We are a small toy brand selling online and need a kit from which a child of eight or older builds a crawler excavator with a grab. It is hydraulic and worked by hand, without batteries, and shows how a liquid carries force. Boom, stick and grab are each driven on their own from controls on the machine. Driving along, turning the upper body and turning the grab may be done by hand, but the upper body must turn round and round without a stop.

The child fills the hydraulics at home with something harmless. Most returns of such toys come from leaks, an arm that sags, and pieces broken in the post, so a circuit that loses its liquid must be easy to refill. The kit is low-priced, and cost matters a great deal. Nothing from outside mates with it.

| Need | Target or limit |
|---|---|
| Yearly volume | 50,000 kits |
| Payload, anywhere in the arm's range | 30 g |
| Objects gripped | 10 to 40 mm across |
| Reach, turning centre to tip of closed grab | at least 240 mm |
| Pick-up | from the floor the machine stands on |
| Lift, grab tip above floor | at least 200 mm |
| Stability | no tipping with payload at full reach, to any side |
| Hand force for a normal lift | 15 N at most |
| Misuse | 25 N on any control, arm blocked: nothing breaks |
| Holding a raised load, hands off | 1 minute |
| Width, upper body facing ahead | 130 mm at most |
| Assembled mass | 400 g at most |
| Longest rigid piece | 210 mm at most |
| Pieces in the kit | 140 at most |
| Assembly | one screwdriver, no glue |
| Safety | EN 71 and ASTM F963, from eight years |

**Design reasoning**

**What the arm has to do**

The payload is only 30 g, but it hangs far out. With 240 mm of reach and 200 mm of lift, I want a boom of about 160 mm between pivots and a stick of about 150 mm to the open tips. One longer beam would reach as far, but it couldn't come down to the floor close in, and it would break the 210 mm limit on a rigid piece.

The boom pivot sits 12 mm behind the turning centre and 83 mm above the floor. The boom swings 37° and the stick 51°. I put the masses at 30 g for the boom, 18 g for the stick and 22 g for the grab. With the payload, they load the boom pivot with about 0.2 N m at full reach.

The liquid is water. Air would be simpler to live with, but at 0.8 bar it has lost 44% of its volume, so the arm would sag and bounce.

**Pressure is cheap, suction is not**

A closed circuit pushes as hard as the hand does, but it pulls back with only 0.8 to 0.9 bar. An 11 mm piston has 95 mm². At 2.5 bar it pushes with 24 N, less about 2 N of seal drag. By suction it pulls with 7.6 N, less 1.1 N, so 6.5 N.

The boom's cylinder therefore stands under the boom and lifts by pressure. Its lever arm is 41 mm at the bottom and 32 mm at the top. The load asks about 5 N, a quarter of what is there.

The stick's cylinder lies on the boom and pushes the stick's tail, which folds the stick down. Raising it is left to suction. A cylinder under the boom would raise it by pressure, but would share that space with the boom's own cylinder and the folding stick. The price shows with the stick right up, where the arm is only 13.6 mm: 6.5 N × 13.6 mm = 88 N mm. The payload takes 40 of these and the arm's own weight about 30. That is enough on paper, but this joint sets the payload.

For the grab I use four claws hinged on a hub, with links from their ears to a fixed carrier. A 13 mm cylinder inside the stick pushes the hub out to open the claws and draws it back 10 mm to shut them. In this linkage, shutting by pressure would need the ears inside the hinge circle, where the hub is. Suction gives 9.2 N at the hub and roughly 1 N at each tip, enough for 30 g: its 0.29 N asks a friction of only 0.07.

**Three levers in a small box**

The master cylinders lie side by side behind the arm, 26 mm apart, with 13 mm bores. Equal 11 mm bores would need 23.8 mm of master stroke for the boom and 145° of lever. The larger master needs 17.0 mm and 104°.

A crank pin could drive the rod, but its effective arm would vary from 10.8 to 6.6 mm over that swing and it would push the rod sideways. I use a toothed sector on the lever and a rack moulded on the piston rod. The pitch radius is 9.4 mm and the handle stands 33.3 mm out, so the gain is 3.5 throughout.

The misuse case follows. 25 N at the handle is 832 N mm. The lever's brake takes at least 120, which leaves 76 N on 133 mm², or 5.7 bar. I design every cylinder for 6 bar. A barrel wall of 1 mm then sees 0.6 × 13 / 2 = 3.9 MPa. Without the brake the water would reach 6.7 bar, and barrels, caps and nipples have yet to be worked out for that.

The trapped water holds the pose only if the lever stays put. Each lever turns on a fixed axle with two dry O-rings, which I expect to brake with 0.12 to 0.25 N m. The loaded boom asks less than 0.1.

**Keeping the water in**

Barrels are clear blue polypropylene, so the child can see the water and fill by a scale. Each piston carries a closed rubber cup with one lip for pressure and one for suction. No mould seam of the rod lies in the leak path. Two acetal cap halves snap round the barrel's flange and guide the rod. The hoses are bought soft PVC, 3 × 2 mm, pushed on barbed nipples. A collar slides over the barb behind each, and a pull on the hose wedges it tighter.

All three hoses stay on the upper body. The turning joint carries no water, so it can go round without end. It is a 26 mm spigot held down by an acetal disc, whose spring arms also give the friction.

**Shells, belts and the piece count**

At 50,000 a year, with this many clips, pegs and teeth, injection moulding is the obvious process. The structure is ABS. Boom, stick and brackets are half shells with 1.5 to 1.7 mm sides that close on each other's pivots and on the cylinders' trunnions, so there are no loose pins. Walls are drafted, and several hooks are formed by steel passing through the part, which saves slides.

Tracks of separate links would cost 104 pieces at 52 shoes a side. One elastic belt a side, on two plain wheels, costs two. Rollers, springs and bolts are moulded on the frames. The kit comes to 124 pieces with hoses, including fourteen identical screws.

**Building and mending it**

Deck and chassis go together first, then the tray with the master cylinders and the levers, which are meshed by marks. Each cylinder is pumped under water until no bubble comes. Masters are left right in; slaves are left drawn full, with the hose folded shut. The stick closes round the grab, the boom round the stick, and the brackets round the boom. This arm tucks two toes under the deck and snaps down. The cover swings in under the levers and takes four screws from below. Tracks, cab and rails follow. Last, each hose is pushed on its master's nipple, which stands upright in a window of the cover. A circuit is refilled at the same place.

**Check against the brief**

- Payload 30 g: to be tested. The sum comes out with little in hand at the raised stick, and seal drag is an estimate. Above about 2.4 N of drag, the stick's cylinder needs a larger bore.
- Objects 10 to 40 mm: met. Opposite tips open to 45 mm and close to 6 mm.
- Reach: met, about 272 mm with the claws shut.
- Floor pick-up: met, but open claws touch the floor only from about 190 to 223 mm out. For anything nearer or farther, the child rolls the machine.
- Lift: met, about 245 mm.
- Stability: slewed sideways, the loaded arm tips with about 136 N mm about the wheels' outer edge. Undercarriage and upper body hold with about 158. That margin is thin and rests on estimated masses, so it is to be tested; if it falls short, the deck needs a weight at its rear. Pulling a lever is another matter: 15 N at 108 mm height would tip the machine, and so would 7 N, so the other hand must steady it. Whether that is acceptable is still to be asked of the buyer.
- Hand force: 7 to 11 N by calculation; to be tested.
- Misuse at 25 N: to be tested. The weak spot is the stick beside the grab cylinder, where I estimate 41 MPa in a corner, close to what ABS bears. The 2 mm rib there must become thicker, or the notch's corners rounder, before release.
- One-minute hold and leaks: to be tested.
- Breakage in the post: not shown. Packaging isn't in the model yet; it must be designed and drop-tested with the kit inside.
- Width: met, 117.4 mm over the moulded track springs.
- Mass: met on an estimate of 320 g.
- Longest rigid piece: met, a boom half under 190 mm.
- Pieces: met, 124.
- Assembly: met, with snaps, press fits and one screw size.
- Safety standards: to be tested. The claw tips are blunt, about 4 mm wide.
- Turning without a stop: met, since no hose crosses the turning joint.
- Refilling by a child: to be tested.
- Yearly volume and cost: 50,000 kits suit moulding, but nothing is costed. Moulds and piece prices for 53 different moulded pieces must be worked out first.

design.py (build123d, millimetres) builds the pieces and their assembly, and ends with product, the parts list, where each made piece names the folder of its shop programs. Its other words: bodies: what moves as one, the first standing still; joins: how the copies of a body hold; joints: a tree, each at 0 in the pose drawn; flexible: thin and springy; stops: copies that meet at the end of a range; loops: pins that close a linkage; couples: gears, screws, belts and cables; rolls: how it runs on the floor; cables: drawn only; order: each copy with the way it comes from, and how far; show: about six seconds of the product at work; along: threaded on before the wire is fixed; yearly: how many are made in a year; spec: the ratings, loads, sizes and flows of such a product; drives: what moves each axis; tools: tool points with their payload. Part 1 of 3:

FILE: design.py
"""Water-hydraulic crawler grab: a kit of injection-moulded pieces, worked by three hand levers."""

import math
from functools import cache

from build123d import *


# ---- moulding and fits
DRAFT, RIM_DRAFT, ROUND_DRAFT = 0.6, 1, 1.5
WALL = 1.5
PLAY = 0.2  # across every pivot and loose seat
PEG, PEG_L = 2.0, 3
CRUSH, RIB_W, RIB_ROOM = 0.2, 0.3, 0.08  # the bite of the sharp ribs in every press fit, their foot, and the room beside them
PEG_POST, PEG_BOSS = 1.0, 2.2  # wider than the peg
BARB, LATCH, PRELOAD = 0.7, 0.2, 0.45  # a hook's height, the room under it, and the bend of the retainer's arms
SCREW, SCREW_LENGTH, SCREW_HEAD = 2.3, 8, 4.4
PILOT, SCREW_CLEAR, SCREW_WELL, SCREW_BOSS = 1.8, 2.5, 4.8, 5.0

# ---- tracks: x from the middle between the axles, y above the floor, z out from the belt's middle
OVER_TRACKS, BELT_W, TRACK_X = 115, 30, -3
GAUGE = OVER_TRACKS - BELT_W
WHEELBASE, WHEEL_R, WHEEL_W, AXLE = 152, 17.4, 10, 5
BELT_PAD, BELT_WEB, GROUSER, SHOES, SHOE_GAP = 1.2, 0.8, 0.9, 52, 1.5
AXLE_H = WHEEL_R + BELT_PAD + GROUSER
BELT_SLOTS = [(-13, -9.5), (-5, 5), (9.5, 13)]
GUIDE_LUG = (5.4, 7.9, 3.6, 1.8)  # from and to across the belt, length, height
FRAME_IN, FRAME_OUT = 12.5, 14.3
FRAME_X0, FRAME_X1, FRAME_Y0, FRAME_Y1 = -49, 55, 7.5, 28
IDLER_PLATE = [(-48, 10), (-57, 10.5), (-62, 12, 12), (-88, 3.5, 11), (-88, 35.5, 11), (-62, 29, 12), (-57, 29.5), (-48, 30)]
SPROCKET_PLATE = [(54, 7.5), (68, 9, 15), (89, 3, 12), (89, 36, 12), (68, 30, 15), (54, 30)]
ROAD_ROLLERS, ROAD_ROLLER_Y, ROAD_ROLLER_D = [-33 + 24.5 * k for k in range(4)], 6.8, 8.4
TOP_ROLLERS, TOP_ROLLER_Y, TOP_ROLLER_D = [-27, 33], 36.2, 6.4
FRAME_PEGS = [(-40, 18), (7, 18), (47, 18)]

# ---- chassis, about the slew axis
ARMS, ARM_W, ARM_Z0, ARM_Z1 = [-21, 28.5], 11, 14, 26
ARM_Z = (ARM_Z0 + ARM_Z1) / 2
CHASSIS_Z0, CHASSIS_SEAM, CHASSIS_Z1 = 9, 18, 33
CHASSIS_FLOOR = 1.2
CHASSIS_SIDE = [(33, 14), (42, 25), (50, 25), (50, 28), (-45, 28), (-45, 25), (-36, 25), (-27, 14)]
CHASSIS_ROOM = [(31.5, 14.5), (41, 26.5), (-35, 26.5), (-25.5, 14.5)]
CHASSIS_PEG, CHASSIS_PEGS = 2.5, [(x, y) for x in (-12, 19) for y in (-21, 21)]
CLIP_W, CLIP_H, CLIP_SEAT, CLIP_HOOK = 11, 14, 13.4, 13.5
SPIGOT, DRUM, RETAINER, RETAINER_SCREWS = 26, 40, 35, [(-9.8, 0), (9.8, 0)]
SPIGOT_END = CHASSIS_Z1 - WALL - 0.3

# ---- upper body: x forward of the slew axis, y to the left, z above the floor
SLEW = -33
DECK_Z0, DECK_UNDER, DECK_Z, DECK_RIM = 45.5, 48.4, 50, 1.3
SLEEVE_Z = 46.4  # pegs and tabs grip down to here, in sleeves under the deck
DECK_FRONT, DECK_HALF, DECK_RIBS = 35.5, 49, [0, -23, -32, -41]
CROSS_RIBS, KEELS, KEEL_Z = (-34, -81.2), [4.2 * (k - 2.5) for k in range(6)], 42.4  # under the deck; the keels carry a hand's force from the levers to the drum
DECK_SIDE = [(30.5, 11.5), (DECK_FRONT, 13), (DECK_FRONT, DECK_HALF, 1), (-98, DECK_HALF, 3), (-104, 44, 3), (-108.5, 22, 20)]
COVER_FRONT, COVER_HALF, COVER_Z, COVER_SILL, COVER_BEVEL = -31.2, 46.2, 75, 70, 2.4
COVER_PLAN = [(COVER_FRONT, -COVER_HALF, 1), (COVER_FRONT, 16), (-25, 16), (-25, COVER_HALF, 1), (-96.5, COVER_HALF, 3), (-101.5, 42, 3), (-105.6, 22), (-105.6, -22), (-101.5, -42, 3), (-96.5, -COVER_HALF, 3)]
ARCH_AT, ARCH_R, ARCH_W, VALLEY_R = (-89, 71), 15.4, 5, 13.2
SHOULDER_AT, SHOULDER_R = (-93.5, 71), 9.5
COVER_HOOKS, HOOK_W, HOOK_DROP = [-54, -73], 6, 4.3
COVER_SCREWS = [((-85, s * y), z) for y, z in ((13, 74), (38, 66)) for s in (-1, 1)]  # one on each side of every lever, and the height of its hollow post on the deck
POST_D = 7.6
COVER_TILT, COVER_TILT_AT = 19, (-125, 56)  # it is hooked under the levers and then swung down
PLATFORM_Y, PLATFORM_Z, PLATFORM_STEP, APRON_X = 16, 55, 21, 33.5
PLATFORM_DIMPLES = [(x, 44.6) for x in (-21, -7, 12)]
SIDE_PANEL = [(-32, DECK_Z), (-32, 64.5), (-56, 63.5), (-62, 58), (-82, 57.5), (-89, 74), (-96, 74), (-96, DECK_Z)]
PANEL_TABS, REAR_TABS, TAB_W, TAB_T = [-41, -90], [-14, 14], 6, 1.2
REAR_PANEL = [(38, DECK_Z), (38, 55.5), (32, 63), (17.5, 62.5), (14, 56.5)]
REAR_LAMP = [(18.5, 52.5), (33, 52.5), (34, 55), (30, 60), (18.5, 60)]
LAMP_BAR, LAMP_MIDDLE = [(19.2, 3), (19.2, 1.7), (20.8, 0.4), (27.2, 0.4), (29.4, 2.3), (28.7, 3), (26.8, 1.6), (21.2, 1.6)], 56.25  # from the lamp's middle
LAMP_ARROW = [(28.8, 56.2), (30.6, 57.7), (32.6, 55.3), (31.3, 54.2)]
RAIL, RAIL_FOOT = 2.4, 3.4
FRONT_RAIL_X, FRONT_RAIL_Y, FRONT_RAIL_Z, FRONT_RAIL_BAR = 29.5, (19.5, 43.5), 73, 60
LADDER_Y, LADDER_FEET, LADDER_TOP = 42, (6, -12, -28), 90
HAND_RAIL_X, HAND_RAIL_Y, HAND_RAIL_Z = (-49, -81), 41.5, 82.5

# ---- cab
CAB_Y, CAB_W, CAB_WALL = -31.7, 32.4, 2.8
CAB_IN = CAB_W / 2 - CAB_WALL
ROOF_UNDER = [(-28.5, 102.5), (-4, 107.2), (28, 104.2)]
ROOF_TOP = [(-28.5, 106.3), (-4, 111), (28, 106.8)]
CAB_FRONT = [(28.2, 102), (33.3, 64), (34, DECK_Z)]
CAB_REAR = [(-30, DECK_Z), (-30, 82)]
DOOR_WINDOW = [(29, 59, 1), (28.5, 68), (24, 100, 2.5), (-3, 102.5, 2.5), (-3, 76, 8), (10, 65, 12)]
QUARTER_WINDOW = [(-10, 82, 2), (-10, 102.3, 2), (-23, 100, 2.5), (-24.5, 88, 2)]
SIDE_WINDOW = [(28, 70, 3), (24, 100, 2.5), (-4, 102.7), (-23, 99.5, 4), (-25, 78, 4), (-8, 70, 10)]
CAB_HOOKS, ROOF_PEGS, CAB_PEG, ROOF_PEG_L = [-16, 17], [-16, -8, 0], 1.8, 2.5
CAB_LINING = [(-27.8, 53.5), (18, 53.5), (18, 58.5), (4, 64.5), (-10, 68), (-27.8, 72)]  # the walls are hollowed inside
CAB_SKIRT = [(-29.9, DECK_Z + 0.1), (2.3, DECK_Z + 0.1), (-5.8, 64.5), (-29.9, 64.5)]
MIRROR_X, MIRROR_PEGS, MIRROR_GLASS, MIRROR_TOP = 26.7, [95, 99], (1.9, 91, 6.5, 100.5), 103.5  # the glass from the cab's side
GUARD_X, GUARD_TOP, GUARD_PEGS = 31.2, 67.5, [53.5, 64]
SKYLIGHT_X, SKYLIGHT_W, SKYLIGHT_PEG = 4, 22.6, (25.8, 102.2)
SEAT = [(-19, DECK_Z), (3, DECK_Z), (3, 59), (8, 60.5, 1), (8, 66, 2), (-12, 65, 2), (-15.5, 86, 3), (-15, 88), (-16.5, 98, 2.5), (-22.5, 97.5, 2.5), (-22.5, 86), (-19, 60)]
SEAT_ROOM = [(-17.6, 52.8), (1.6, 52.8), (1.6, 60), (6.5, 61.6), (6.5, 64.4), (-13.2, 63.5), (-16.8, 86), (-17.8, 96.3), (-21, 96.2), (-21, 86), (-17.6, 60)]
ARMREST = [(-17, 80), (-12, 80), (-4, 73.5), (8.5, 73.5), (10.5, 79), (13, 78.2), (10.5, 71), (-5, 71), (-13, 77.5), (-17, 77.5)]
SEAT_W, SEAT_PEGS, STICKS_X, STICKS_Z, STICKS_PEGS = 16, [-14, -2], 25, 78, [-6, 6]

# ---- cylinders: x along the axis toward the rod
SLAVE_BORE, MASTER_BORE, BARREL_WALL = 11, 13, 1
TICKS_FROM, TICK_PITCH = 6, 2
CUP_L, CUP_PIPS, CUP_WAIST, CUP_BODY, PISTON_L = 6, 0.6, 3.7, 1.8, 7.2  # from the cup's nose; its body lies so far inside the bore
LIP_L, LIP_T, LIP_BITE = 2, 0.8, 0.25
KNOB_X0, KNOB_X1, KNOB_UNDER = 1.6, 3.1, 2.75  # the knob lies so far inside the bore; its shoulder stands ahead of the cup's waist, so that suction can't roll the cup off
KNOB_NECK = 0.7  # of the knob's diameter
HOSE, NIPPLE, NIPPLE_BORE, NIPPLE_L = 3, 2.4, 1, 6.8  # for PVC hose 3 x 2
NIPPLE_TIP, NIPPLE_BARB, BARB_AT = 1.8, 2.8, 4.8
COLLAR_D, COLLAR_BORE, COLLAR_L, COLLAR_SEAT = 5, 3.2, 4.5, 2.2
FLANGE_L, FLANGE_H, CAP_BACK, CAP_FRONT, CAP_WALL = 1.5, 0.9, 5, 2, 2
CAP_FLAT, CAP_LEG, CAP_NUB, CAP_BARB = 1.3, 1.4, 3.5, 0.6
CAP_TOOTH, CAP_LEAD = 2.4, 0.45
TRUNNION, TRUNNION_END, EYE_W, EYE_PIN_END = 4, 10.6, 6.4, 7
RAM_BOTTOM, RAM_ROD = -1.5, 4.4  # the bore's bottom lies behind the trunnions
RAM_L = {"boom": 36.5, "stick": 29.5}
RESERVE = 0.6  # of stroke, in the rams and their masters
BAR_W, BAR_H = 4.4, 4.8  # master and grab rods
MASTER_X, MASTER_Z, MASTER_L, MASTER_TAB = -36.2, 64.6, 25, (4, 12)  # the bore's bottom; tabs from there
GRAB_BOTTOM, GRAB_L, GRAB_PORT = 22.5, 27, 3.6

# ---- levers: each turns a pinion sector in the rack of its master rod
BAYS = {"boom": 26, "stick": 0, "grab": -26}
BAY_W, SLOT_W = 19.6, 12
LEVER_AT, LEVER_BACK = (-83, COVER_Z), 87
AXLE_BORE, AXLE_TAB, AXLE_RINGS = 9.6, (4.6, 7), 2  # rings from the middle
CORD, SQUEEZE, GROOVE = 1.5, 0.3, 1.9  # O-rings 7 x 1.5
MODULE, TEETH, SHIFT, SECTOR_TEETH, RACK_TEETH, GEAR_W, BACKLASH = 1.25, 15, 0.3, 9, 6, 11, 0.3
RACK_UNDER, RACK_END = 3.4, 1.2  # under the rod's axis, and past the last tooth's middle
BELLY_FROM, BELLY_LEAD, FIRST_GAP = 22.5, 1.2, 1  # the rod is half round from here to its rack; the depth of its first gap under the pitch line
MESHED_AHEAD = {"boom": 2, "stick": 2, "grab": 0}  # teeth
PITCH_R = MODULE * TEETH / 2
TIP_R, ROOT_R = PITCH_R + (SHIFT + 1) * MODULE, PITCH_R + (SHIFT - 1.25) * MODULE
LEVER_W, LEVER_KNEE, LEVER_KINK, LEVER_NECK = 11.4, 24, 38, 8
HANDLE_D, HANDLE_L, HANDLE_SEAT = 5.4, 19, 2.9
LEVER_WEB, FINGER, LEDGE_AT, LEDGE_T, LEDGE_H, HANDLE_BARB = 1.8, 2.2, 4.6, 1.3, 4.3, 0.5  # where the handle's fingers and hooks go
TRAY_PEGS = [(-52, 13), (-52, -13), (-94, 13), (-94, -13)]

# ---- boom: x along its upper edge from the foot pivot; z out from the seam
BOOM_AT, BOOM_ANGLE, BOOM_RANGE = (-12, 83), 14, (-20, 17)
ARM_IN, ARM_OUT, PIVOT = 7.6, 9.1, 7.4
BOOM_TOP, FORK_X, BOOM_END, FORK_IN, FORK_OUT = 67.7, 133, 157, 9.6, 15.8
BOOM = [(12, -17.5, 15), (45, 41.3, 12), (FORK_X, 52.8), (FORK_X, BOOM_TOP), (28.7, BOOM_TOP, 20), (-19, 3.8, 15)]
FORK = [(129, 52), (BOOM_END, 55.1, 1), (BOOM_END, BOOM_TOP + 0.2, 1), (129, BOOM_TOP + 0.2)]
ELBOW, BOOM_LUG, STICK_LUG, LUG_R, LUG_OUT = (149.5, 61), (44, 27), (80, 74.9), 7.2, 13
BOOM_SCREWS, BOOM_PEGS = [(36, 47), (87.5, 59)], [(8, 17), (122, 57)]
BOOM_RIVETS = [(33, 59), (82, 63), (110, 63), (117, 55), (88, 50.5), (9, 27), (15, 22), (54, 63), (57, 46), (127, 60.5), (17, 35), (6, 19), (21, 6)]
BOOM_CLIPS = [((-2.5, 25.9), 53.3, (13, 7)), ((29.7, 65.5), 27, (13, 7))]  # on the back: place, slope of the edge there, length and reach from the seam
CLIP_POST, CLIP_FLOOR, CLIP_GAP, CLIP_WING = 1.2, 0.3, 3.2, 1.4
BOOM_STOP, STICK_STOP = (7.2, 10, 165, -45), (4.3, 7.2, 211, 41)  # two radii, bearing and span of the lugs that end the outstrokes
BRACKET_IN, BRACKET_OUT, RAM_FOOT, NOSE_R = 13.1, 14.8, (25, 60), 7.3
BRACKET = [(-30.7, DECK_Z), (29.5, DECK_Z), (29.5, 56), (24, 66), (10.5, 67.5), (-3, 95, 17), (-30.7, 95, 13)]
BRACKET_BOX = (-30.7, DECK_Z, 15, 64)
BRACKET_SCREWS = [(-14, 57), (7, 57)]
BRACKET_HOOK, TONGUE_TOP, BRACKET_TOE, TOE_L, TOE_TILT = -24, 60, 24.5, 2, 5  # the toe is tucked under the deck, then the hook snaps in

# ---- stick: x forward from the elbow; z out from the seam
STICK_ANGLE, STICK_RANGE = -11, (-49, 2)
STICK_TOP, WRIST_Y, TAIL, TAIL_R, TAIL_OUT = 21, 13, (-27.5, 3.2), 6.3, 12.2
NOTCH_END = (53, 7, 1.2)  # the front corner of the notch for the grab cylinder
STICK = [(-25.7, STICK_TOP, 1), (-28, 8), (-24, 3), (-17, 4.5, 4), (-8.3, -1), (-8.3, -8.3, 7), (8.3, -8.3, 7), (9.5, -2), (14.5, -4.5, 2), (67, 2.6), (67, STICK_TOP), (53.5, STICK_TOP), NOTCH_END, (33, 7, 3), (30.5, STICK_TOP)]
NOTCH_RIB, NOTCH_RIB_T = [(29, -1.7), (56.5, 2), (56.5, 14), (53.25, 14), NOTCH_END, (32, 7)], 2
STICK_HORN = [(65.3, 17), (68.2, 17), (67.9, 23.4, 0.8), (65.5, 23.4, 0.8)]  # the bar across the stick's end
WRIST_X0, WRIST_X1, WRIST_R, WRIST_RING, END_WALL = 66, 83.4, 10.3, 11.5, 2.4
STICK_SCREWS, STICK_PEGS, STICK_CLIP = [(-20, 14.5), (73.5, 20.3)], [(19, 1.2), (60, 6.6)], ((-18, STICK_TOP), 0, (7, 5.4))
GRAB_LUG, GRAB_LUG_R, GRAB_LUG_OUT = (23.5, 18.4), 6.2, 12.6
GRAB_TAB_X, GRAB_TAB, GRAB_TAB_END = 25, (5, 2.6), 9.8

# ---- grab: distance along the stick, and from the wrist axis
CLAWS, CLAW_RANGE = 4, (-5, 25)  # opposite claws swing 60 degrees against each other
WRIST_SEAL, WRIST_SQUEEZE = 14, 0.4  # a dry O-ring, squeezed against the stick's end, holds the wrist where it is set
CARRIER_X, CARRIER_T, CARRIER_D, NECK, OVER_TABS = 87, 3.5, 26, 13.6, 17
LINK_FOOT, HINGE, EAR = (CARRIER_X, 16.7), (112.5, 13), (103.5, 26.6)
HUB_D, HUB_RIM, HUB_L, HUB_POCKET = 18, 3.8, 6, (7.4, 5.8, 3)
CLAW_PIN, LUG_W, KNUCKLE_R, LINK_R, LINK_T = 2.6, 3.4, 3, 3.3, 2
HINGE_PIN, HINGE_FLATS, HINGE_RELEASE = 3, 1.9, 45  # a claw slides over the flats only when it is swung so far back
BLADE_IN = [(113, 19.2), (131, 24.4), (149.5, 19.4)]
BLADE_OUT = [(112.2, 20.5), (131, 25.9), (149.9, 20.5)]
SPINE_OUT = [(107.3, 28.1), (129, 32), (149.9, 20.4)]
SPINE_IN = [(108.1, 26.7), (129, 30.5), (141.8, 25.3)]
SPINE_FOOT = (141.8, 23.6)  # from here to the tip the band is solid with the blade
BLADE_PLAN = [(111.5, 2.2), (116.5, 8.1, 8), (138, 8.1, 20), (151, 1.5)]
SPINE_PLAN = [(105, 2.8), (139, 2.8, 30), (151, 1.2)]
CLAW_WEB = [(116, 21.6), (124, 24.7), (133, 25.3), (145.5, 21.9), (143, 25.2), (137, 29), (129, 31.3), (122, 31.6), (116, 30.7)]

SIDE = Rot(90, 0, 0)  # stands a side view up; its z then points to the machine's right
UPRIGHT = Plane(origin=(0, 0, 0), x_dir=(1, 0, 0), z_dir=(0, 1, 0))  # extrudes up a side view


# ---- plane geometry
def polar(length, angle, start=(0, 0)):
    return start[0] + length * math.cos(math.radians(angle)), start[1] + length * math.sin(math.radians(angle))


def bearing(a, b):
    return math.degrees(math.atan2(b[1] - a[1], b[0] - a[0]))


def turned(point, angle, origin=(0, 0)):
    return polar(math.hypot(*point), bearing((0, 0), point) + angle, origin)


def both_sides(points):
    return [*points, *((p[0], -p[1], *p[2:]) for p in reversed(points))]


def arc_height(arc, x):
    edge = Edge.make_three_point_arc(*arc)
    return edge.arc_center.Y + math.sqrt(edge.radius**2 - (x - edge.arc_center.X) ** 2)


# ---- the linkages
ELBOW_AT = turned(ELBOW, BOOM_ANGLE, BOOM_AT)
LINK_L = math.dist(LINK_FOOT, EAR)


def boom_pins(lift=0):
    return turned(BOOM_LUG, BOOM_ANGLE + lift, BOOM_AT), RAM_FOOT


def stick_pins(lift=0):
    return turned(STICK_LUG, BOOM_ANGLE, BOOM_AT), turned(TAIL, STICK_ANGLE + lift, ELBOW_AT)


def hub_travel(shut):
    """How far the hub stands from its drawn place when the claws are shut by so many degrees."""
    dx, r = turned((EAR[0] - HINGE[0], EAR[1] - HINGE[1]), -shut, (0, HINGE[1]))
    return LINK_FOOT[0] + math.sqrt(LINK_L**2 - (r - LINK_FOOT[1]) ** 2) - dx - HINGE[0]


# each slave piston's travel from its drawn place, in and out
TRAVEL = {
    "boom": [math.dist(*boom_pins(a)) - math.dist(*boom_pins()) for a in BOOM_RANGE],
    "stick": [math.dist(*stick_pins(a)) - math.dist(*stick_pins()) for a in reversed(STICK_RANGE)],
    "grab": [hub_travel(a) for a in reversed(CLAW_RANGE)],
}
SHUT = {"boom": math.dist(*boom_pins(BOOM_RANGE[0])), "stick": math.dist(*stick_pins(STICK_RANGE[1]))}
RATIO = {"boom": (MASTER_BORE / SLAVE_BORE) ** 2, "stick": (MASTER_BORE / SLAVE_BORE) ** 2, "grab": 1}
MASTER_OUT = {name: TRAVEL[name][1] / RATIO[name] for name in BAYS}  # a master is right in when its slave is right out
STROKE = {name: out - back for name, (back, out) in TRAVEL.items()}
MASTER_STROKE = {name: STROKE[name] / RATIO[name] + RESERVE for name in BAYS}
LEVER_ANGLE = {name: LEVER_BACK - MESHED_AHEAD[name] * 360 / TEETH - math.degrees(MASTER_OUT[name] / PITCH_R) for name in BAYS}
HANDLE_AT = polar(LEVER_NECK + HANDLE_SEAT, 90 - LEVER_KINK, (0, LEVER_KNEE))


# ---- sketches
def outline(points):
    """A face through corners (x, y) or (x, y, radius)."""
    corners, edges, ends = [Vector(*p[:2]) for p in points], [], []
    for k, (p, at) in enumerate(zip(points, corners)):
        back, on = (corners[k - 1] - at).normalized(), (corners[(k + 1) % len(points)] - at).normalized()
        if len(p) > 2:
            half = math.acos(back.dot(on)) / 2
            leg = p[2] / math.tan(half)
            ends.append((at + back * leg, at + (back + on).normalized() * (p[2] / math.sin(half) - p[2]), at + on * leg))
        else:
            ends.append((at, None, at))
    for before, (start, middle, end) in zip([ends[-1], *ends], ends):
        edges.append(Edge.make_line(before[2], start))
        if middle is not None:
            edges.append(Edge.make_three_point_arc(start, middle, end))
    return upward(Face(Wire(edges)))


def upward(face):
    return face if face.normal_at().Z > 0 else Face(Wire([e.reversed() for e in reversed(face.outer_wire().order_edges())]))


def between(arc, other, corners=()):
    """The face between two arcs; corners lie between their first ends."""
    ends = [Edge.make_line(a, b) for a, b in zip([arc[0], *corners, arc[2]], [*corners, other[0], other[2]]) if math.dist(a, b) > 0]
    return upward(Face(Wire([Edge.make_three_point_arc(*arc), Edge.make_three_point_arc(*other), *ends])))


def disc(at, d):
    return Face(Wire.make_circle(d / 2, Plane(origin=(*at, 0))))


def rect(x0, y0, x1, y1, r=0):
    return outline([(x, y, r) if r else (x, y) for x, y in ((x0, y0), (x1, y0), (x1, y1), (x0, y1))])


def patch(at, w, h, r=0):
    return rect(at[0] - w / 2, at[1] - h / 2, at[0] + w / 2, at[1] + h / 2, r)


def oblong(a, b, d):
    angle = bearing(a, b)
    arcs = [[polar(d / 2, angle + turn + k * 90, end) for k in (-1, 0, 1)] for end, turn in ((b, 0), (a, 180))]
    return between(arcs[0], arcs[1][::-1])


def sector(r0, r1, angle, span, at=(0, 0)):
    return between(*([polar(r, angle + span * k / 2, at) for k in range(3)] for r in (r0, r1)))


def ribbed(w, t):
    """The slot for a tab w by t, with two sharp crush ribs on each long side."""
    wall = t / 2 + 0.15
    ribs = [(x + dx, y) for x in (w / 4, -w / 4) for dx, y in ((RIB_W / 2, wall), (0, (t - CRUSH) / 2), (-RIB_W / 2, wall))]
    return outline(both_sides([((w + PLAY) / 2, wall), *ribs, (-(w + PLAY) / 2, wall)]))


def inset(face, by):
    return upward(Face(face.outer_wire().offset_2d(-by, kind=Kind.INTERSECTION)))


# ---- features; each works on the piece that is being built
def tapered(face, height, narrower):
    edge = face.edges()[0]
    if edge.is_closed and edge.geom_type == GeomType.CIRCLE:
        return Solid.make_cone(edge.radius, edge.radius - narrower, abs(height), Plane(origin=edge.arc_center, x_dir=(1, 0, 0), z_dir=(0, 0, height)))
    return Solid.make_loft([face.outer_wire(), inset(face, narrower).moved(Pos(0, 0, height)).outer_wire()], ruled=True)


def prism(sketch, z0, z1, taper=None, plane=Plane.XY):
    """A sketch extruded from z0 to z1, narrowing on the way; what is higher than 3 gets the usual draft."""
    if taper is None:
        taper = DRAFT if abs(z1 - z0) > 3 else 0
    faces = sketch if isinstance(sketch, list) else [sketch]
    solids = [tapered(f, z1 - z0, abs(z1 - z0) * math.tan(math.radians(taper))) if taper else Solid.extrude(f, (0, 0, z1 - z0)) for f in faces]
    return [s.moved(plane.location * Pos(0, 0, z0)) for s in solids]


def pad(*args, **named):
    add(prism(*args, **named))


def pocket(*args, **named):
    add(prism(*args, **named), mode=Mode.SUBTRACT)


def pad_both(sketch, half, **named):
    """A sketch extruded to both sides of the parting."""
    add([*prism(sketch, 0, half, **named), *prism(sketch, 0, -half, **named)])


def rim(sketch, root, tip, wall=WALL, taper=None):
    """A wall along the sketch's edge, drafted on both faces from its root."""
    add(prism(sketch, root, tip, taper)[0].cut(*prism(inset(sketch, wall - 0.1), tip, root, taper)))


def drafted(sketch, half):
    """The room that a sketch sweeps to both sides of the parting."""
    return prism(sketch, 0, half)[0].fuse(*prism(sketch, 0, -half))


def lathe(points, mode=Mode.ADD, at=Location()):
    """A profile of (x, radius) revolved about X."""
    add(Solid.revolve(outline(points), 360, Axis.X).moved(at), mode=mode)


def peg(places, root, tip, d=PEG, plane=Plane.XY):
    """Pegs with a lead-in and four sharp ribs, which are crushed in round holes of that diameter."""
    lead, core = tip - math.copysign(0.5, tip - root), d / 2 - RIB_ROOM
    quarter = [(core, -RIB_W / 2), ((d + CRUSH) / 2, 0), (core, RIB_W / 2), polar(core, 45)]
    section = lambda size, z: Wire.make_polygon([(*turned((size * x, size * y), a), z) for a in range(0, 360, 90) for x, y in quarter])
    one = Solid.make_loft([section(1, root), section(1, lead), section(1 - 0.6 / d, tip)], ruled=True)
    add([one.moved(plane.location * Pos(*at)) for at in places])


def pegged(places, root, pegs, d=PEG):
    """Bosses from a half shell's plate to its seam, with pegs or with their holes."""
    pad([disc(at, d + (PEG_POST if pegs else PEG_BOSS)) for at in places], root, 0)
    if pegs:
        peg(places, 0, -PEG_L, d)
    else:
        pocket([disc(at, d) for at in places], 0, PEG_L, 0)
        pocket([disc(at, d) for at in places], PEG_L, root - 0.3, RIM_DRAFT)


def screwed(places, root, face, head, d=None):
    """Screw bosses from a half shell's plate to its seam: a well for the head, or a pilot."""
    pad([disc(at, d or (SCREW_WELL + 2.4 if head else SCREW_BOSS)) for at in places], root, 0)
    if head:
        pocket([disc(at, SCREW_WELL + 0.2) for at in places], face, WALL)
        pocket([disc(at, SCREW_CLEAR) for at in places], 0, WALL)
    else:
        pocket([disc(at, PILOT + 0.1) for at in places], 0, root - 0.3)


def hook(places, back, face):
    """Hooks under a wall that lies in XY and stands on the deck: a tongue from back to face, its barb beyond the face."""
    out = math.copysign(1, face - back)
    catch, tip = DECK_UNDER - LATCH, DECK_Z - HOOK_DROP
    section = outline([(DECK_Z + 1, back), (DECK_Z + 1, face), (catch, face), (catch, face + out * BARB), (catch - 0.5, face + out * BARB), (tip, face - out * 0.4), (tip, back)])
    for x in places:
        pad(section, x - HOOK_W / 2, x + HOOK_W / 2, 0, Plane.YZ)


def tabs(places):
    """Tabs under a panel that lies in XY, with a lead-in for the deck's ribbed slots."""
    sketch = [patch((x, -TAB_T / 2), TAB_W, TAB_T) for x in places]
    pad(sketch, DECK_Z + 1, SLEEVE_Z, 0, UPRIGHT)
    pad(sketch, SLEEVE_Z, SLEEVE_Z - 0.8, 14, UPRIGHT)


def flip():
    mirror(about=Plane.XY, mode=Mode.REPLACE)


# ---- undercarriage
def belt_line(out):
    """The belt's way round wheels and top rollers, so far outside its inner face."""
    rounds = [((WHEELBASE / 2, AXLE_H), WHEEL_R), *(((x, TOP_ROLLER_Y), TOP_ROLLER_D / 2) for x in reversed(TOP_ROLLERS)), ((-WHEELBASE / 2, AXLE_H), WHEEL_R)]
    normals = [(bearing(a, b) - math.degrees(math.acos((ra - rb) / math.dist(a, b)))) % 360 for (a, ra), (b, rb) in zip(rounds, [*rounds[1:], rounds[0]])]
    arcs = [[polar(r + out, a0 + (a1 - a0) % 360 * k / 2, at) for k in range(3)] for (at, r), a0, a1 in zip(rounds, [normals[-1], *normals], normals)]
    return Wire([e for before, arc in zip([arcs[-1], *arcs], arcs) for e in (Edge.make_line(before[2], arc[0]), Edge.make_three_point_arc(*arc))])


def make_belt():
    middle = belt_line(BELT_PAD / 2)
    station = lambda t: Location(middle.position_at(t), (0, 0, bearing((0, 0), tuple(middle.tangent_at(t))) + 180)) * Pos(0, -BELT_PAD / 2)
    shoes, gaps = ([station((k + shift) / SHOES) for k in range(SHOES)] for shift in (0.7, 0.2))
    z0, z1, length, height = GUIDE_LUG
    grouser = outline([(-0.8, 1), (0.8, 1), (0.5, BELT_PAD + GROUSER), (-0.5, BELT_PAD + GROUSER)])
    lug = outline([(-length / 2, 0.5), (-length / 4, -height), (length / 4, -height), (length / 2, 0.5)])
    band = Face(belt_line(BELT_PAD), [belt_line(0)]).fuse(*(grouser.moved(station((k + 0.7 + 0.28 * n) / SHOES)) for k in range(SHOES) for n in (-1, 0, 1)))
    with BuildPart() as belt:
        pad(band.cut(*(rect(-SHOE_GAP / 2, BELT_WEB, SHOE_GAP / 2, 3).moved(at) for at in gaps)).face(), -BELT_W / 2, BELT_W / 2, 0)
        add([s.moved(at) for a, b in BELT_SLOTS for s in prism(patch((0, 0.5), SHOE_GAP, 2), a, b, 0) for at in gaps], mode=Mode.SUBTRACT, clean=False)
        add([s.moved(at) for side in (-1, 1) for s in prism(lug, side * z0, side * z1, 0) for at in shoes], clean=False)
    return belt.part


def make_wheel():
    half, bore = WHEEL_W / 2, (AXLE + PLAY) / 2
    section = [(0, bore), (half, bore + 0.05), (half, bore + 1.4), (0.6, bore + 1.5), (0.6, WHEEL_R - 1.6), (half, WHEEL_R - 1.5), (half, WHEEL_R - 0.05), (0, WHEEL_R)]
    with BuildPart() as wheel:
        lathe([*section, *((-x, r) for x, r in reversed(section[1:-1]))], at=Rot(0, -90, 0))
        pad_both([rect(bore + 1, -0.55, WHEEL_R - 1, 0.55).rotate(Axis.Z, 60 * k) for k in range(6)], 3)
    return wheel.part


@cache
def track_frame(outer):
    axles = [(s * WHEELBASE / 2, AXLE_H) for s in (-1, 1)]
    seats = [(x - TRACK_X, ARM_Z) for x in ARMS]
    box, plate = rect(FRAME_X0, FRAME_Y0, FRAME_X1, FRAME_Y1), FRAME_OUT - 0.3
    ends = [outline(IDLER_PLATE), outline(SPROCKET_PLATE)]
    fins = [rect(FRAME_X0, FRAME_Y1 - 1, FRAME_X0 + 1.6, 34), rect(FRAME_X1 - 1.6, FRAME_Y1 - 1, FRAME_X1, 35.5)]
    posts = [outline([(x - 5, FRAME_Y1 - 1), (x + 5, FRAME_Y1 - 1), (x + 3, TOP_ROLLER_Y), (x - 3, TOP_ROLLER_Y)]) for x in TOP_ROLLERS]
    top, road = [(x, TOP_ROLLER_Y) for x in TOP_ROLLERS], [(x, ROAD_ROLLER_Y) for x in ROAD_ROLLERS]
    with BuildPart() as frame:
        # box with its fins, and the plates that carry the wheels
        pad([box, *fins], FRAME_IN, FRAME_OUT if outer else plate)
        rim(box, FRAME_IN, 0, 1.3)
        pad(fins, FRAME_IN, 0)
        pad([*ends, *posts, outline([(41, FRAME_Y1 - 1), (54, FRAME_Y1 - 1), (54, 35.5), (41, 36, 2)])], FRAME_IN, plate)
        for end in ends:
            rim(end, FRAME_IN, FRAME_IN - 2, 1.3)
        # stub axles
        pad([disc(at, AXLE + 2.4) for at in axles], FRAME_IN, WHEEL_W / 2 + 0.2)
        pad([disc(at, AXLE) for at in axles], WHEEL_W / 2 + 0.2, 0.1)
        pocket([disc(at, 2.6) for at in axles], 0, FRAME_IN)
        # rollers on which the belt slides
        for places, d in ((top, TOP_ROLLER_D), (road, ROAD_ROLLER_D)):
            pad([disc(at, d) for at in places], FRAME_IN, FRAME_IN - 3)
            pad([disc(at, d) for at in places], FRAME_IN, FRAME_OUT + (0.6 if outer and d > 7 else 0))
        pocket([*(disc(at, TOP_ROLLER_D - 2.6) for at in top), *((disc(at, ROAD_ROLLER_D - 2.6) & patch((at[0], 0), 10, 2 * FRAME_Y0 - 0.2)).face() for at in road)], FRAME_IN - 3, FRAME_IN)
        pegged(FRAME_PEGS, FRAME_IN, not outer)
        if outer:
            # seats of the clips, and ribs that take the ends of the chassis arms
            pad([patch((x + s * (ARM_W / 2 + 0.8), y), 1.3, 9) for x, y in seats for s in (-1, 1)], FRAME_IN, FRAME_IN - 3)
            pocket([patch(at, CLIP_W + PLAY, CLIP_H + PLAY) for at in seats], FRAME_OUT, CLIP_SEAT)
            pocket([patch(at, 7, 10.6) for at in seats], FRAME_IN, CLIP_SEAT)
            # panel lines, roller hubs and post ribs
            pocket([rect(-4, 22.2, 15, 23.2), rect(-2, 16.8, 15, 17.8), rect(-47, 25.2, -32, 26), rect(40, 25.2, 53, 26), rect(19.5, 14, 20.3, 26), rect(22.5, 16, 23.3, 24)], FRAME_OUT, FRAME_OUT - 0.4)
            pocket([oblong((x, 14), (x, 18), 1) for x in (-31.5, 45.5)], FRAME_OUT, FRAME_OUT - 0.4)
            pad([disc(at, 1.3) for at in ((-30, 25), (-25, 14), (23.5, 14))], FRAME_OUT, FRAME_OUT + 0.4, 30)
            pad([rect(FRAME_X0 + 0.1, FRAME_Y0 + 0.1, FRAME_X0 + 1.3, 33.9), rect(FRAME_X1 - 1.3, FRAME_Y0 + 0.1, FRAME_X1 - 0.1, 35.4)], FRAME_OUT, FRAME_OUT + 0.4)
            pocket([disc(at, ROAD_ROLLER_D - 2.4) for at in road], FRAME_OUT + 0.6, FRAME_OUT)
            pad([disc(at, 3.6) for at in road], FRAME_OUT, FRAME_OUT + 1.4)
            pocket([disc(at, 1.6) for at in road], FRAME_OUT + 1.4, FRAME_OUT + 0.6)
            pocket([disc(at, TOP_ROLLER_D - 2) for at in top], FRAME_OUT, plate)
            pad([*(disc(at, 1.8) for at in top), *(disc(polar(1.55, 60 * k, at), 0.7) for at in top for k in range(6))], plate, FRAME_OUT + 0.2)
            pad([oblong((x + s * 3.9, FRAME_Y1 - 0.5), (x + s * 2.5, TOP_ROLLER_Y - 2.6), 1) for x in TOP_ROLLERS for s in (-1, 1)], plate, FRAME_OUT + 0.1)
            # idler: hub, tension spring and bolts
            pad([disc(at, 8.6) for at in axles], plate, plate + 2)
            pocket([disc(at, 5.4) for at in axles], plate + 2, plate + 1.2, 30)
            coil = [(-67 + 2.2 * k + dx, r) for k in range(7) for dx, r in ((0, 2.5), (0.5, 3.4), (1.2, 3.4), (1.7, 2.5))]
            spring = Solid.revolve(outline([(-69, 0), (-69, 2), *coil, (-49.5, 1.6), (-49.5, 0)]), 180, Axis.X).moved(Pos(0, AXLE_H + 1, plate - 1.2))
            add(spring)
            pad([disc((x, AXLE_H + 1 + s * 7), 2.6) for x in (-68.5, -52.5) for s in (-1, 1)], plate, plate + 0.9, 20)
            # sprocket: toothed hub ring, spokes and bolt circle
            add(prism(disc(axles[1], 14), plate, plate + 0.9, 20))
            pad([rect(5.2, -0.35, 6.5, 0.35).rotate(Axis.Z, 15 * k).moved(Pos(*axles[1])) for k in range(24)], plate + 0.9, plate + 1.3)
            pad([rect(7.4, -0.35, 12, 0.35).rotate(Axis.Z, 20 * k + 10).moved(Pos(*axles[1])) for k in range(18)], plate, plate + 0.4)
            pad([disc(polar(10.8, 20 * k, axles[1]), 1.3) for k in range(18)], plate, plate + 0.7)
        else:
            pocket([patch(at, ARM_W + PLAY, ARM_Z1 - ARM_Z0 + PLAY) for at in seats], FRAME_IN, FRAME_OUT)
            pad([disc(at, 5) for at in axles], plate, plate + 1.2, 15)
    return frame.part


def make_outer_frame_right():
    return track_frame(True)


def make_outer_frame_left():
    return mirror(track_frame(True), Plane.XY)


def make_inner_frame_right():
    return mirror(track_frame(False), Plane.XY)


def make_inner_frame_left():
    return track_frame(False)


CLIP_FACE = (ARM_Z1 - ARM_Z0) / 2 - WALL - 0.1  # the hooks' outer faces, from the arm's middle


def make_frame_clip():
    """Locks a track unit on a chassis arm; z = 0 is the back of its plate."""
    catch = 2.4 - CLIP_HOOK
    section = [(CLIP_FACE - 1.4, 0.5), (CLIP_FACE - 0.15, 0.5), (CLIP_FACE - 0.15, 0), (CLIP_FACE, catch), (CLIP_FACE + BARB, catch), (CLIP_FACE + BARB, catch - 0.5), (CLIP_FACE - 0.4, -CLIP_HOOK), (CLIP_FACE - 1.1, -CLIP_HOOK)]
    with BuildPart() as clip:
        pad(patch((0, 0), CLIP_W, CLIP_H, 0.6), 0, 1.2)
        pocket([patch((x, 0), 0.9, 6) for x in (-3, 0, 3)], 1.2, 0.95)
        for s in (-1, 1):
            add(prism(outline([(s * y, z) for y, z in section]), -2.5, 2.5, 0, Plane.YZ)[0] & prism(patch((0, 0), 5, 20), 0.5, -CLIP_HOOK)[0])
        pocket([rect(-2.6, s * (CLIP_FACE - 0.15), 2.6, s * (CLIP_FACE + 1.1)) for s in (-1, 1)], 0, 1.2)
    return clip.part


ARM_END = GAUGE / 2 + FRAME_IN - 0.05
ARM_CATCH = GAUGE / 2 + CLIP_SEAT - CLIP_HOOK + 2.4 + LATCH


def chassis(top):
    """One half of the cross-shaped chassis; z = 0 is the seam."""
    body, arm = (CHASSIS_Z1 - CHASSIS_SEAM, ARM_Z1 - CHASSIS_SEAM) if top else (CHASSIS_SEAM - CHASSIS_Z0, CHASSIS_SEAM - ARM_Z0)
    floor = body - (WALL if top else CHASSIS_FLOOR)
    with BuildPart() as half:
        pad(outline(both_sides(CHASSIS_SIDE)), 0, body)
        pad([patch((x, 0), ARM_W, 2 * ARM_END) for x in ARMS], 0, arm)
        pocket(outline(both_sides(CHASSIS_ROOM)), 0, floor)
        pocket([patch((x, 0), ARM_W - 2 * WALL, 2 * ARM_END + 2) for x in ARMS], 0, arm - WALL)
        pocket([rect(x - 2.8, s * (ARM_CATCH - 3.2), x + 2.8, s * ARM_CATCH) for x in ARMS for s in (-1, 1)], arm - WALL, arm)  # the clips catch here
        pegged(CHASSIS_PEGS, floor, top, CHASSIS_PEG)
        if top:
            pocket(disc((0, 0), SPIGOT + PLAY), floor, body)
        else:
            flip()
    return half.part


def make_chassis_top():
    return chassis(True)


def make_chassis_bottom():
    return chassis(False)


def make_slew_retainer():
    """Screwed under the deck's spigot; three spring arms rub on the chassis and hold the slew."""
    r = RETAINER / 2
    with BuildPart() as retainer:
        pad(disc((0, 0), RETAINER), 0, -1.6)
        for k in range(3):
            pocket([sector(r - 4.2, r - 3, 120 * k, 54), rect(r - 4.2, -0.6, r + 1, 0.6).rotate(Axis.Z, 120 * k)], 0, -1.6)
        pad([disc(polar(r - 1.5, 120 * k + 9), 2.6) for k in range(3)], 0, CHASSIS_Z1 - WALL - SPIGOT_END + PRELOAD, 40)
        pad(disc((0, 0), 5), 0, 1, 10)
        pocket([disc(at, SCREW_CLEAR) for at in RETAINER_SCREWS], 0, -1.6)
    return retainer.part


# ---- upper body
CAB_SIDES = [(CAB_Y + s * CAB_IN, s) for s in (-1, 1)]  # each wall's inner face, and the way out
DECK_HOLES = [*((FRONT_RAIL_X, y) for y in FRONT_RAIL_Y), *((x, CAB_Y) for x in SEAT_PEGS), *((STICKS_X, CAB_Y + y) for y in STICKS_PEGS)]
REAR_X = COVER_PLAN[6][0] - 0.1
TAB_PLACES = [*(Pos(x, s * (COVER_HALF + 0.1 + TAB_T / 2)) for x in PANEL_TABS for s in (-1, 1)), *(Pos(REAR_X - TAB_T / 2, y) * Rot(0, 0, 90) for y in REAR_TABS)]


def make_deck():
    plan = outline(both_sides(DECK_SIDE))
    slot = lambda x, face, out, t, ahead=0.1: rect(x - HOOK_W / 2 - 0.1, face + out * 0.1, x + HOOK_W / 2 + ahead, face - out * (t + BARB + 0.1))
    with BuildPart() as deck:
        pad(plan, DECK_UNDER, DECK_Z)
        rim(plan, DECK_UNDER, DECK_Z0, DECK_RIM + 0.1)
        # grilles on the front edge, ribs on the sides
        ribs = [rect(x - 0.5, y + 2 * k - 0.5, x + 0.3, y + 2 * k + 0.5) for y, x in ((-34, DECK_FRONT), (30, DECK_FRONT), (-4, DECK_SIDE[0][0])) for k in range(5)]
        ribs += [patch((x, s * (DECK_HALF - 0.1)), 1, 0.8) for x in DECK_RIBS for s in (-1, 1)]
        pad(ribs, DECK_UNDER, DECK_Z - 0.4)
        pad(ribs, DECK_UNDER, DECK_Z0 + 0.4)
        # drum that stands on the chassis, spigot, and ribs
        rim(disc((0, 0), DRUM), DECK_UNDER, CHASSIS_Z1, 1.6)
        rim(disc((0, 0), SPIGOT + 0.3), DECK_UNDER, SPIGOT_END, 1.6)
        pad([rect(SPIGOT / 2 - 1, -0.6, DRUM / 2 - 1, 0.6).rotate(Axis.Z, 60 * k) for k in range(6)], DECK_UNDER, CHASSIS_Z1 + 4)
        pad([disc(at, SCREW_BOSS + 0.3) for at in RETAINER_SCREWS], DECK_UNDER, SPIGOT_END)
        pocket([disc(at, PILOT + 0.1) for at in RETAINER_SCREWS], SPIGOT_END, SPIGOT_END + SCREW_LENGTH)
        pocket([disc(at, SCREW_BOSS - 2.2) for at in RETAINER_SCREWS], DECK_Z, SPIGOT_END + SCREW_LENGTH + WALL, RIM_DRAFT)
        pad([rect(x - 0.6, 1 - DECK_HALF, x + 0.6, DECK_HALF - 1) for x in CROSS_RIBS], DECK_UNDER, DECK_Z0)
        slope = prism(outline([(0, DECK_Z), (-110, DECK_Z), (-110, DECK_UNDER + 0.5), (-DRUM / 2 - 2, KEEL_Z), (0, KEEL_Z)]), -20, 20, 0, Plane.XZ)[0]
        add([keel & slope for keel in prism([rect(CROSS_RIBS[1], y - 0.6, -math.sqrt((DRUM / 2 - 0.8) ** 2 - y**2), y + 0.6) for y in KEELS], DECK_UNDER, KEEL_Z - 1)])
        # hollow posts with a funnel for the cover's bosses
        for at, top in COVER_SCREWS:
            pad(disc(at, POST_D), DECK_Z, top + 0.8)
            pocket(disc(at, SCREW_BOSS + 0.8), top + 0.8, top, 18)
            pocket(disc(at, SCREW_WELL + 0.3), DECK_UNDER, top - WALL)
            pocket(disc(at, SCREW_CLEAR), top - WALL, top)
        # slots for hooks, sleeves for tabs and pegs
        pocket([slot(x, s * COVER_HALF, s, WALL, 0.9) for x in COVER_HOOKS for s in (-1, 1)], DECK_UNDER, DECK_Z)
        pocket([slot(BRACKET_HOOK, s * BRACKET_OUT, s, BRACKET_OUT - BRACKET_IN) for s in (-1, 1)], DECK_UNDER, DECK_Z)
        pocket([rect(BRACKET_TOE - HOOK_W / 2 - TOE_L - 0.6, s * (BRACKET_IN - 0.1), BRACKET_TOE + HOOK_W / 2 + 0.1, s * (BRACKET_OUT + 0.1)) for s in (-1, 1)], DECK_UNDER, DECK_Z)
        pocket([slot(x, y, -s, CAB_WALL / 2) for x in CAB_HOOKS for y, s in CAB_SIDES], DECK_UNDER, DECK_Z)
        pad([*(patch((0, 0), TAB_W + 2.4, TAB_T + 2.4).moved(at) for at in TAB_PLACES), *(disc(at, PEG + PEG_BOSS) for at in DECK_HOLES)], DECK_UNDER, SLEEVE_Z)
        pocket([*(ribbed(TAB_W, TAB_T).moved(at) for at in TAB_PLACES), *(disc(at, PEG) for at in DECK_HOLES)], SLEEVE_Z, DECK_Z, 0)
        pocket([disc(at, PEG) for at in TRAY_PEGS], DECK_UNDER, DECK_Z)
    return deck.part


RACK_LAST = MASTER_X - LEVER_AT[0]  # the last tooth lies under the lever's axis when the rod is right in
RACK_FROM = RACK_LAST - (RACK_TEETH - 1.5) * math.pi * MODULE
RACK_BASE_FROM = MASTER_L + CAP_FRONT + CUP_PIPS  # the rack's base starts just clear of the cap
BELLY_R = math.hypot(BAR_W, BAR_H) / 2
RACK_STOPS = {name: LEVER_AT[0] - RACK_END - MASTER_STROKE[name] for name in ("stick", "grab")}  # the boom's rod stops on its cap

def make_cylinder_tray():
    """Carries the master cylinders, their racks and the levers' axles under the cover."""
    floor, low, (x, z) = DECK_Z + 1.3, DECK_Z + 12, LEVER_AT
    tab0, tab1 = (MASTER_X - t for t in MASTER_TAB)
    seat, sill, front = (AXLE_TAB[0] + PLAY) / 2, z - (AXLE_TAB[1] + PLAY) / 2, -33.4
    notch = lambda a, b, bottom, top: [(a + 0.5, top), (a + 0.05, top - 0.7), (a, bottom), (b, bottom), (b - 0.05, top - 0.7), (b - 0.5, top)]
    with BuildPart() as tray:
        pad(outline(both_sides([(front + 0.2, 38, 1), (-67, 38), (-73, 33.9), (-97, 33.9, 1), (-97, 8), (RACK_STOPS["stick"] - WALL - 0.2, 8, 1)])), DECK_Z, floor)
        pocket([rect(a, y - 8, b, y + 8, 1.5) for y in BAYS.values() for a, b in ((-49.5, -36), (-66, -55))], DECK_Z, floor)
        pocket([rect(-90.5, s * 8.9, -72.5, s * 17.1, 1.5) for s in (-1, 1)], DECK_Z, floor)
        for name, y in BAYS.items():
            # side walls, with notches for the barrel's tabs and the axle's
            end = RACK_STOPS[name] - WALL if name in RACK_STOPS else -96
            plan = [(front, BAY_W / 2), (-66, BAY_W / 2), (-72, SLOT_W / 2), (end, SLOT_W / 2), (end, SLOT_W / 2 + 1.7), (-72.5, SLOT_W / 2 + 1.7), (-66.5, BAY_W / 2 + 1.7), (front, BAY_W / 2 + 1.7)]
            side = [(front + 1, floor - 1), (front + 1, MASTER_Z - 3), (tab0 + 2.5, MASTER_Z + 2), *notch(tab0 + 0.1, tab1 - 0.1, MASTER_Z - 1, MASTER_Z + 2), (tab1 - 3, MASTER_Z + 2), (tab1 - 9, low), (-69, low),
                    (x + 9, z - 5), (x + 5.3, z - 2), (x + 3.9, z + 1), *notch(x + seat, x - seat, sill, z + 1), (x - 8, z + 1), (x - 12, MASTER_Z + 0.6), (end - 1, MASTER_Z + 0.6), (end - 1, floor - 1)]
            profile = prism(outline(side), -40, 40, 0, Plane.XZ)[0]
            add([wall & profile for wall in prism([outline([(a, y + s * (b - 0.1)) for a, b in plan]) for s in (-1, 1)], floor, z + 2)])
            # rib under the rack, cradle under the barrel, and the wall that ends the rack's stroke with its slave's
            pad(rect(x - 3, y - 0.8, x + 6, y + 0.8), floor, MASTER_Z - RACK_UNDER - 0.1)
            pad(rect(-53, y - BAY_W / 2, -51.5, y + BAY_W / 2), floor, MASTER_Z - MASTER_BORE / 2 - BARREL_WALL - 0.1)
            if name in RACK_STOPS:
                pad(rect(end, y - SLOT_W / 2 - 0.5, RACK_STOPS[name] + 0.1, y + SLOT_W / 2 + 0.5), floor, MASTER_Z + 0.6)
        peg(TRAY_PEGS, DECK_Z, DECK_UNDER - 0.8)
    return tray.part


def bay_window(y):
    return outline(both_sides([(-34, BAY_W / 2, 2), (-66, BAY_W / 2), (-72, SLOT_W / 2), (-78, SLOT_W / 2)])).moved(Pos(0, y))


def lever_slots():
    return prism([rect(-112, y - SLOT_W / 2 - 0.2, -73, y + SLOT_W / 2 + 0.2) for y in BAYS.values()], 90, COVER_SILL)


def cover_form(wall):
    """The rear cover's outside, or with a wall the room in it."""
    plan = inset(outline(COVER_PLAN), wall) if wall else outline(COVER_PLAN)
    half, top = COVER_HALF - wall, COVER_Z - wall
    hump = lambda at, r: Face(Wire([Edge.make_three_point_arc(*(polar(r, a, at) for a in (2, 90, 178))), *Wire.make_polygon([polar(r, 178, at), (at[0] - r - 0.2, 62), (at[0] + r + 0.2, 62), polar(r, 2, at)], False).edges()]))
    roll = lambda at, r, w: prism(hump(at, r - wall), -w, w, 0, Plane.XZ)[0]
    with BuildPart() as form:
        section = [(half + 1, DECK_Z - 1), (half + 1, top - 9), (half - COVER_BEVEL, top)]
        pad(outline([*section, *((-y, z) for y, z in reversed(section))]), -20, -110, 0, Plane.YZ)
        pocket(rect(-111, -50, ARCH_AT[0], 50), COVER_SILL - wall, 80, 0)
        add(roll(ARCH_AT, VALLEY_R, 40) & prism(patch((-89, 0), 50, 2 * (36.8 - wall)), 60, 90)[0])
        add(roll(SHOULDER_AT, SHOULDER_R, 50) & prism(patch((-89, 0), 50, 2 * (half + 0.6)), 66, 90, 12)[0])
        add(prism(plan, DECK_Z, 95), mode=Mode.INTERSECT)
        step = [(-28 - wall, DECK_Z), (PLATFORM_STEP + 3 - wall, DECK_Z), (PLATFORM_STEP - wall / 2, PLATFORM_Z - wall), (-28 - wall, PLATFORM_Z - wall)]
        add(prism(outline(step), 0, -50, 0, Plane.XZ)[0] & prism(rect(-30, PLATFORM_Y + wall, 30, half), DECK_Z, 60)[0])
    return form.part


def make_rear_cover():
    under, (x, z) = COVER_Z - WALL, LEVER_AT
    tab0, tab1 = (MASTER_X - t for t in MASTER_TAB)
    strips = lambda a, b: [rect(-110, y + s * a, -70, y + s * b) for y in BAYS.values() for s in (-1, 1)]
    with BuildPart() as cover:
        add(cover_form(0))
        pad(rect(PLATFORM_STEP, PLATFORM_Y, APRON_X, COVER_HALF, 1), DECK_Z, DECK_Z + WALL)
        # an arch on each side of each lever
        arch = prism(disc(ARCH_AT, 2 * ARCH_R), -40, 40, 0, Plane.XZ)[0] & prism(outline(COVER_PLAN), DECK_Z, 95)[0]
        add([arch & band for band in prism(strips(SLOT_W / 2 - 1, SLOT_W / 2 + ARCH_W), COVER_SILL - 1, 90)])
        add(cover_form(WALL), mode=Mode.SUBTRACT)
        # pads that hold the levers' axles down, the screws' bosses beside them, and tongues that hold the masters down
        pad([rect(x - 2, y + s * (SLOT_W / 2 - 1), x + 2, y + s * (SLOT_W / 2 + 1.7)) for y in BAYS.values() for s in (-1, 1)], ARCH_AT[1] + VALLEY_R - WALL, z + AXLE_TAB[1] / 2 + 0.05)
        shell = cover_form(WALL / 2)
        for at, foot in COVER_SCREWS:
            add(prism(disc(at, SCREW_BOSS + 0.2), foot + 10, foot)[0] & shell)
            pocket(disc(at, PILOT + 0.1), foot, foot + SCREW_LENGTH - WALL + 0.9)
        add(lever_slots(), mode=Mode.SUBTRACT)
        pocket([bay_window(y) for y in BAYS.values()], under, COVER_Z)
        pad([rect(tab1 + 2, y + s * (BAY_W / 2 + 0.1), tab0 - 1, y + s * (BAY_W / 2 + 1.5)) for y in BAYS.values() for s in (-1, 1)], under, MASTER_Z + 1)
        # vents, trays under the hand rails, ledge in the sill, dimples in the platform, holes for the rails
        for s in (-1, 1):
            vent = outline([(s * (COVER_HALF - y), COVER_Z - down) for y, down in ((0.75, 5.7), (-1, 5.7), (-1, 0), (1.8, 0), (1.8, 2.8))])
            add([prism(vent, -38.5 - 2.8 * k, -37.3 - 2.8 * k, 0, Plane.YZ)[0] for k in range(10)], mode=Mode.SUBTRACT)
            pocket([rect(-72, s * 38.6, -53, s * 42.6, 1.2), disc((-76, s * 40.6), 4)], COVER_Z, COVER_Z - 0.5)
        pocket(rect(-107, -17, -104.7, 17), COVER_SILL, COVER_SILL - 0.7)
        pocket([disc(at, 1.4) for at in PLATFORM_DIMPLES], PLATFORM_Z, PLATFORM_Z - 0.4, 20)
        pocket([*(disc((a, s * HAND_RAIL_Y), PEG) for a in HAND_RAIL_X for s in (-1, 1)), disc((LADDER_FEET[2], LADDER_Y), PEG)], under - 5, COVER_Z, 0)
        pad([disc((a, LADDER_Y), PEG + PEG_BOSS) for a in LADDER_FEET[:2]], PLATFORM_Z - WALL, PLATFORM_Z - 3.8)
        pocket([disc((a, LADDER_Y), PEG) for a in LADDER_FEET[:2]], PLATFORM_Z - 3.8, PLATFORM_Z, 0)
        pocket([disc((FRONT_RAIL_X, y), PEG + 0.2) for y in FRONT_RAIL_Y], DECK_Z, DECK_Z + WALL)
        # hooks
        for s in (-1, 1):
            catch, tip = DECK_UNDER - LATCH, DECK_Z - HOOK_DROP
            section = [(-WALL, DECK_Z), (0, DECK_Z), (0, catch), (BARB, catch), (BARB, catch - 0.5), (-0.5, tip), (0.1 - WALL, tip)]
            for a in COVER_HOOKS:
                pad(outline([(s * (COVER_HALF + y), h) for y, h in section]), a - HOOK_W / 2, a + HOOK_W / 2, 0, Plane.YZ)
    return cover.part


def side_panel(flipped):
    """z = 0 is its back, against the cover."""
    shape, t = outline(SIDE_PANEL), DECK_HALF - COVER_HALF - 0.1
    with BuildPart() as panel:
        pad(shape, 0, t - 1)
        pad(shape, t - 1, t, 35)
        pocket([rect(-78, 53, -58, 53.8), rect(-56, 53, -36, 53.8)], t, t - 0.3)
        pocket(inset(shape, 1.6), 0, t - 1.4)
        tabs(PANEL_TABS)
        if flipped:
            flip()
    return panel.part


def make_side_panel_right():
    return side_panel(False)


def make_side_panel_left():
    return side_panel(True)


def rear_skin(out):
    """All that lies ahead of the cover's back and so far behind it; x across, z rearward from its middle."""
    (xa, ya, _), (xb, yb) = COVER_PLAN[5], COVER_PLAN[6]
    edge = (45, out - (45 - yb) * (xa - xb) / (ya - yb))
    return prism(outline([(45, -15), edge, (yb, out), (-yb, out), (-edge[0], edge[1]), (-45, -15)]), -40, -70, 0, Plane.XZ)[0]


def make_rear_panel():
    mirrored = lambda points: [(-x, y) for x, y in reversed(points)]
    with BuildPart() as panel:
        pad(outline([*REAR_PANEL, *mirrored(REAR_PANEL)]), -4, 3, 0)
        add(rear_skin(2.3), mode=Mode.INTERSECT)
        add(rear_skin(0), mode=Mode.SUBTRACT)
        # lamps, each with two bent bars and an arrow
        lamps = prism([outline(REAR_LAMP), outline(mirrored(REAR_LAMP))], 3, -4, 0)
        shapes = [LAMP_ARROW, *([(x, LAMP_MIDDLE + s * y) for x, y in LAMP_BAR] for s in (-1, 1))]
        bars = prism([outline(points) for shape in shapes for points in (shape, mirrored(shape))], 3, -4, 0)
        add([lamp.cut(rear_skin(1.5), *bars) for lamp in lamps], mode=Mode.SUBTRACT)
        tabs(REAR_TABS)
    return panel.part


def bar(a, b, d=RAIL):
    add(Solid.make_cylinder(d / 2, math.dist(a, b), Plane(origin=(*a, 0), z_dir=(b[0] - a[0], b[1] - a[1], 0))))


def rail(points, feet):
    """A round rail along an open outline, with a collar and a peg (x, floor, depth) at each foot."""
    closed = outline(points).outer_wire()
    ends = Vector(*points[0]) + Vector(*points[-1])
    path = Wire([e for e in closed.edges() if (e.position_at(0) + e.position_at(1) - ends).length > 1e-6])
    add(Solid.sweep(Face(Wire.make_circle(RAIL / 2, Plane(origin=path.position_at(0), z_dir=path.tangent_at(0)))), path))
    for x, floor, depth in feet:
        pad(disc((x, 0), RAIL_FOOT), floor, floor + 1.4, 10, UPRIGHT)
        peg([(x, 0)], floor, floor - depth, plane=UPRIGHT)


def make_front_rail():
    (a, b), floor = FRONT_RAIL_Y, DECK_Z + WALL
    with BuildPart() as part:
        rail([(a, floor), (a, FRONT_RAIL_Z, 3), (b, FRONT_RAIL_Z, 3), (b, floor)], [(x, floor, floor - SLEEVE_Z + 0.5) for x in (a, b)])
        bar((a, FRONT_RAIL_BAR), (b, FRONT_RAIL_BAR), 2)
    return part.part


def make_ladder_rail():
    a, b, c = LADDER_FEET
    with BuildPart() as part:
        rail([(a, PLATFORM_Z), (a, 72, 24), (c, LADDER_TOP + 2, 2.5), (c, COVER_Z)], [(a, PLATFORM_Z, 4.2), (b, PLATFORM_Z, 4.2), (c, COVER_Z, 2.6)])
        bar((b, PLATFORM_Z), (b, 82.5), 2)
        for start, end in (((a - 0.2, 63), (b, 63)), ((2.2, 72), (b, 72)), ((b, 80), (c, 80))):
            bar(start, end, 1.7)
    return part.part


def make_hand_rail():
    a, b = HAND_RAIL_X
    with BuildPart() as part:
        rail([(a, COVER_Z), (a, HAND_RAIL_Z, 2), (b, HAND_RAIL_Z, 2), (b, COVER_Z)], [(x, COVER_Z, 2.6) for x in (a, b)])
    return part.part
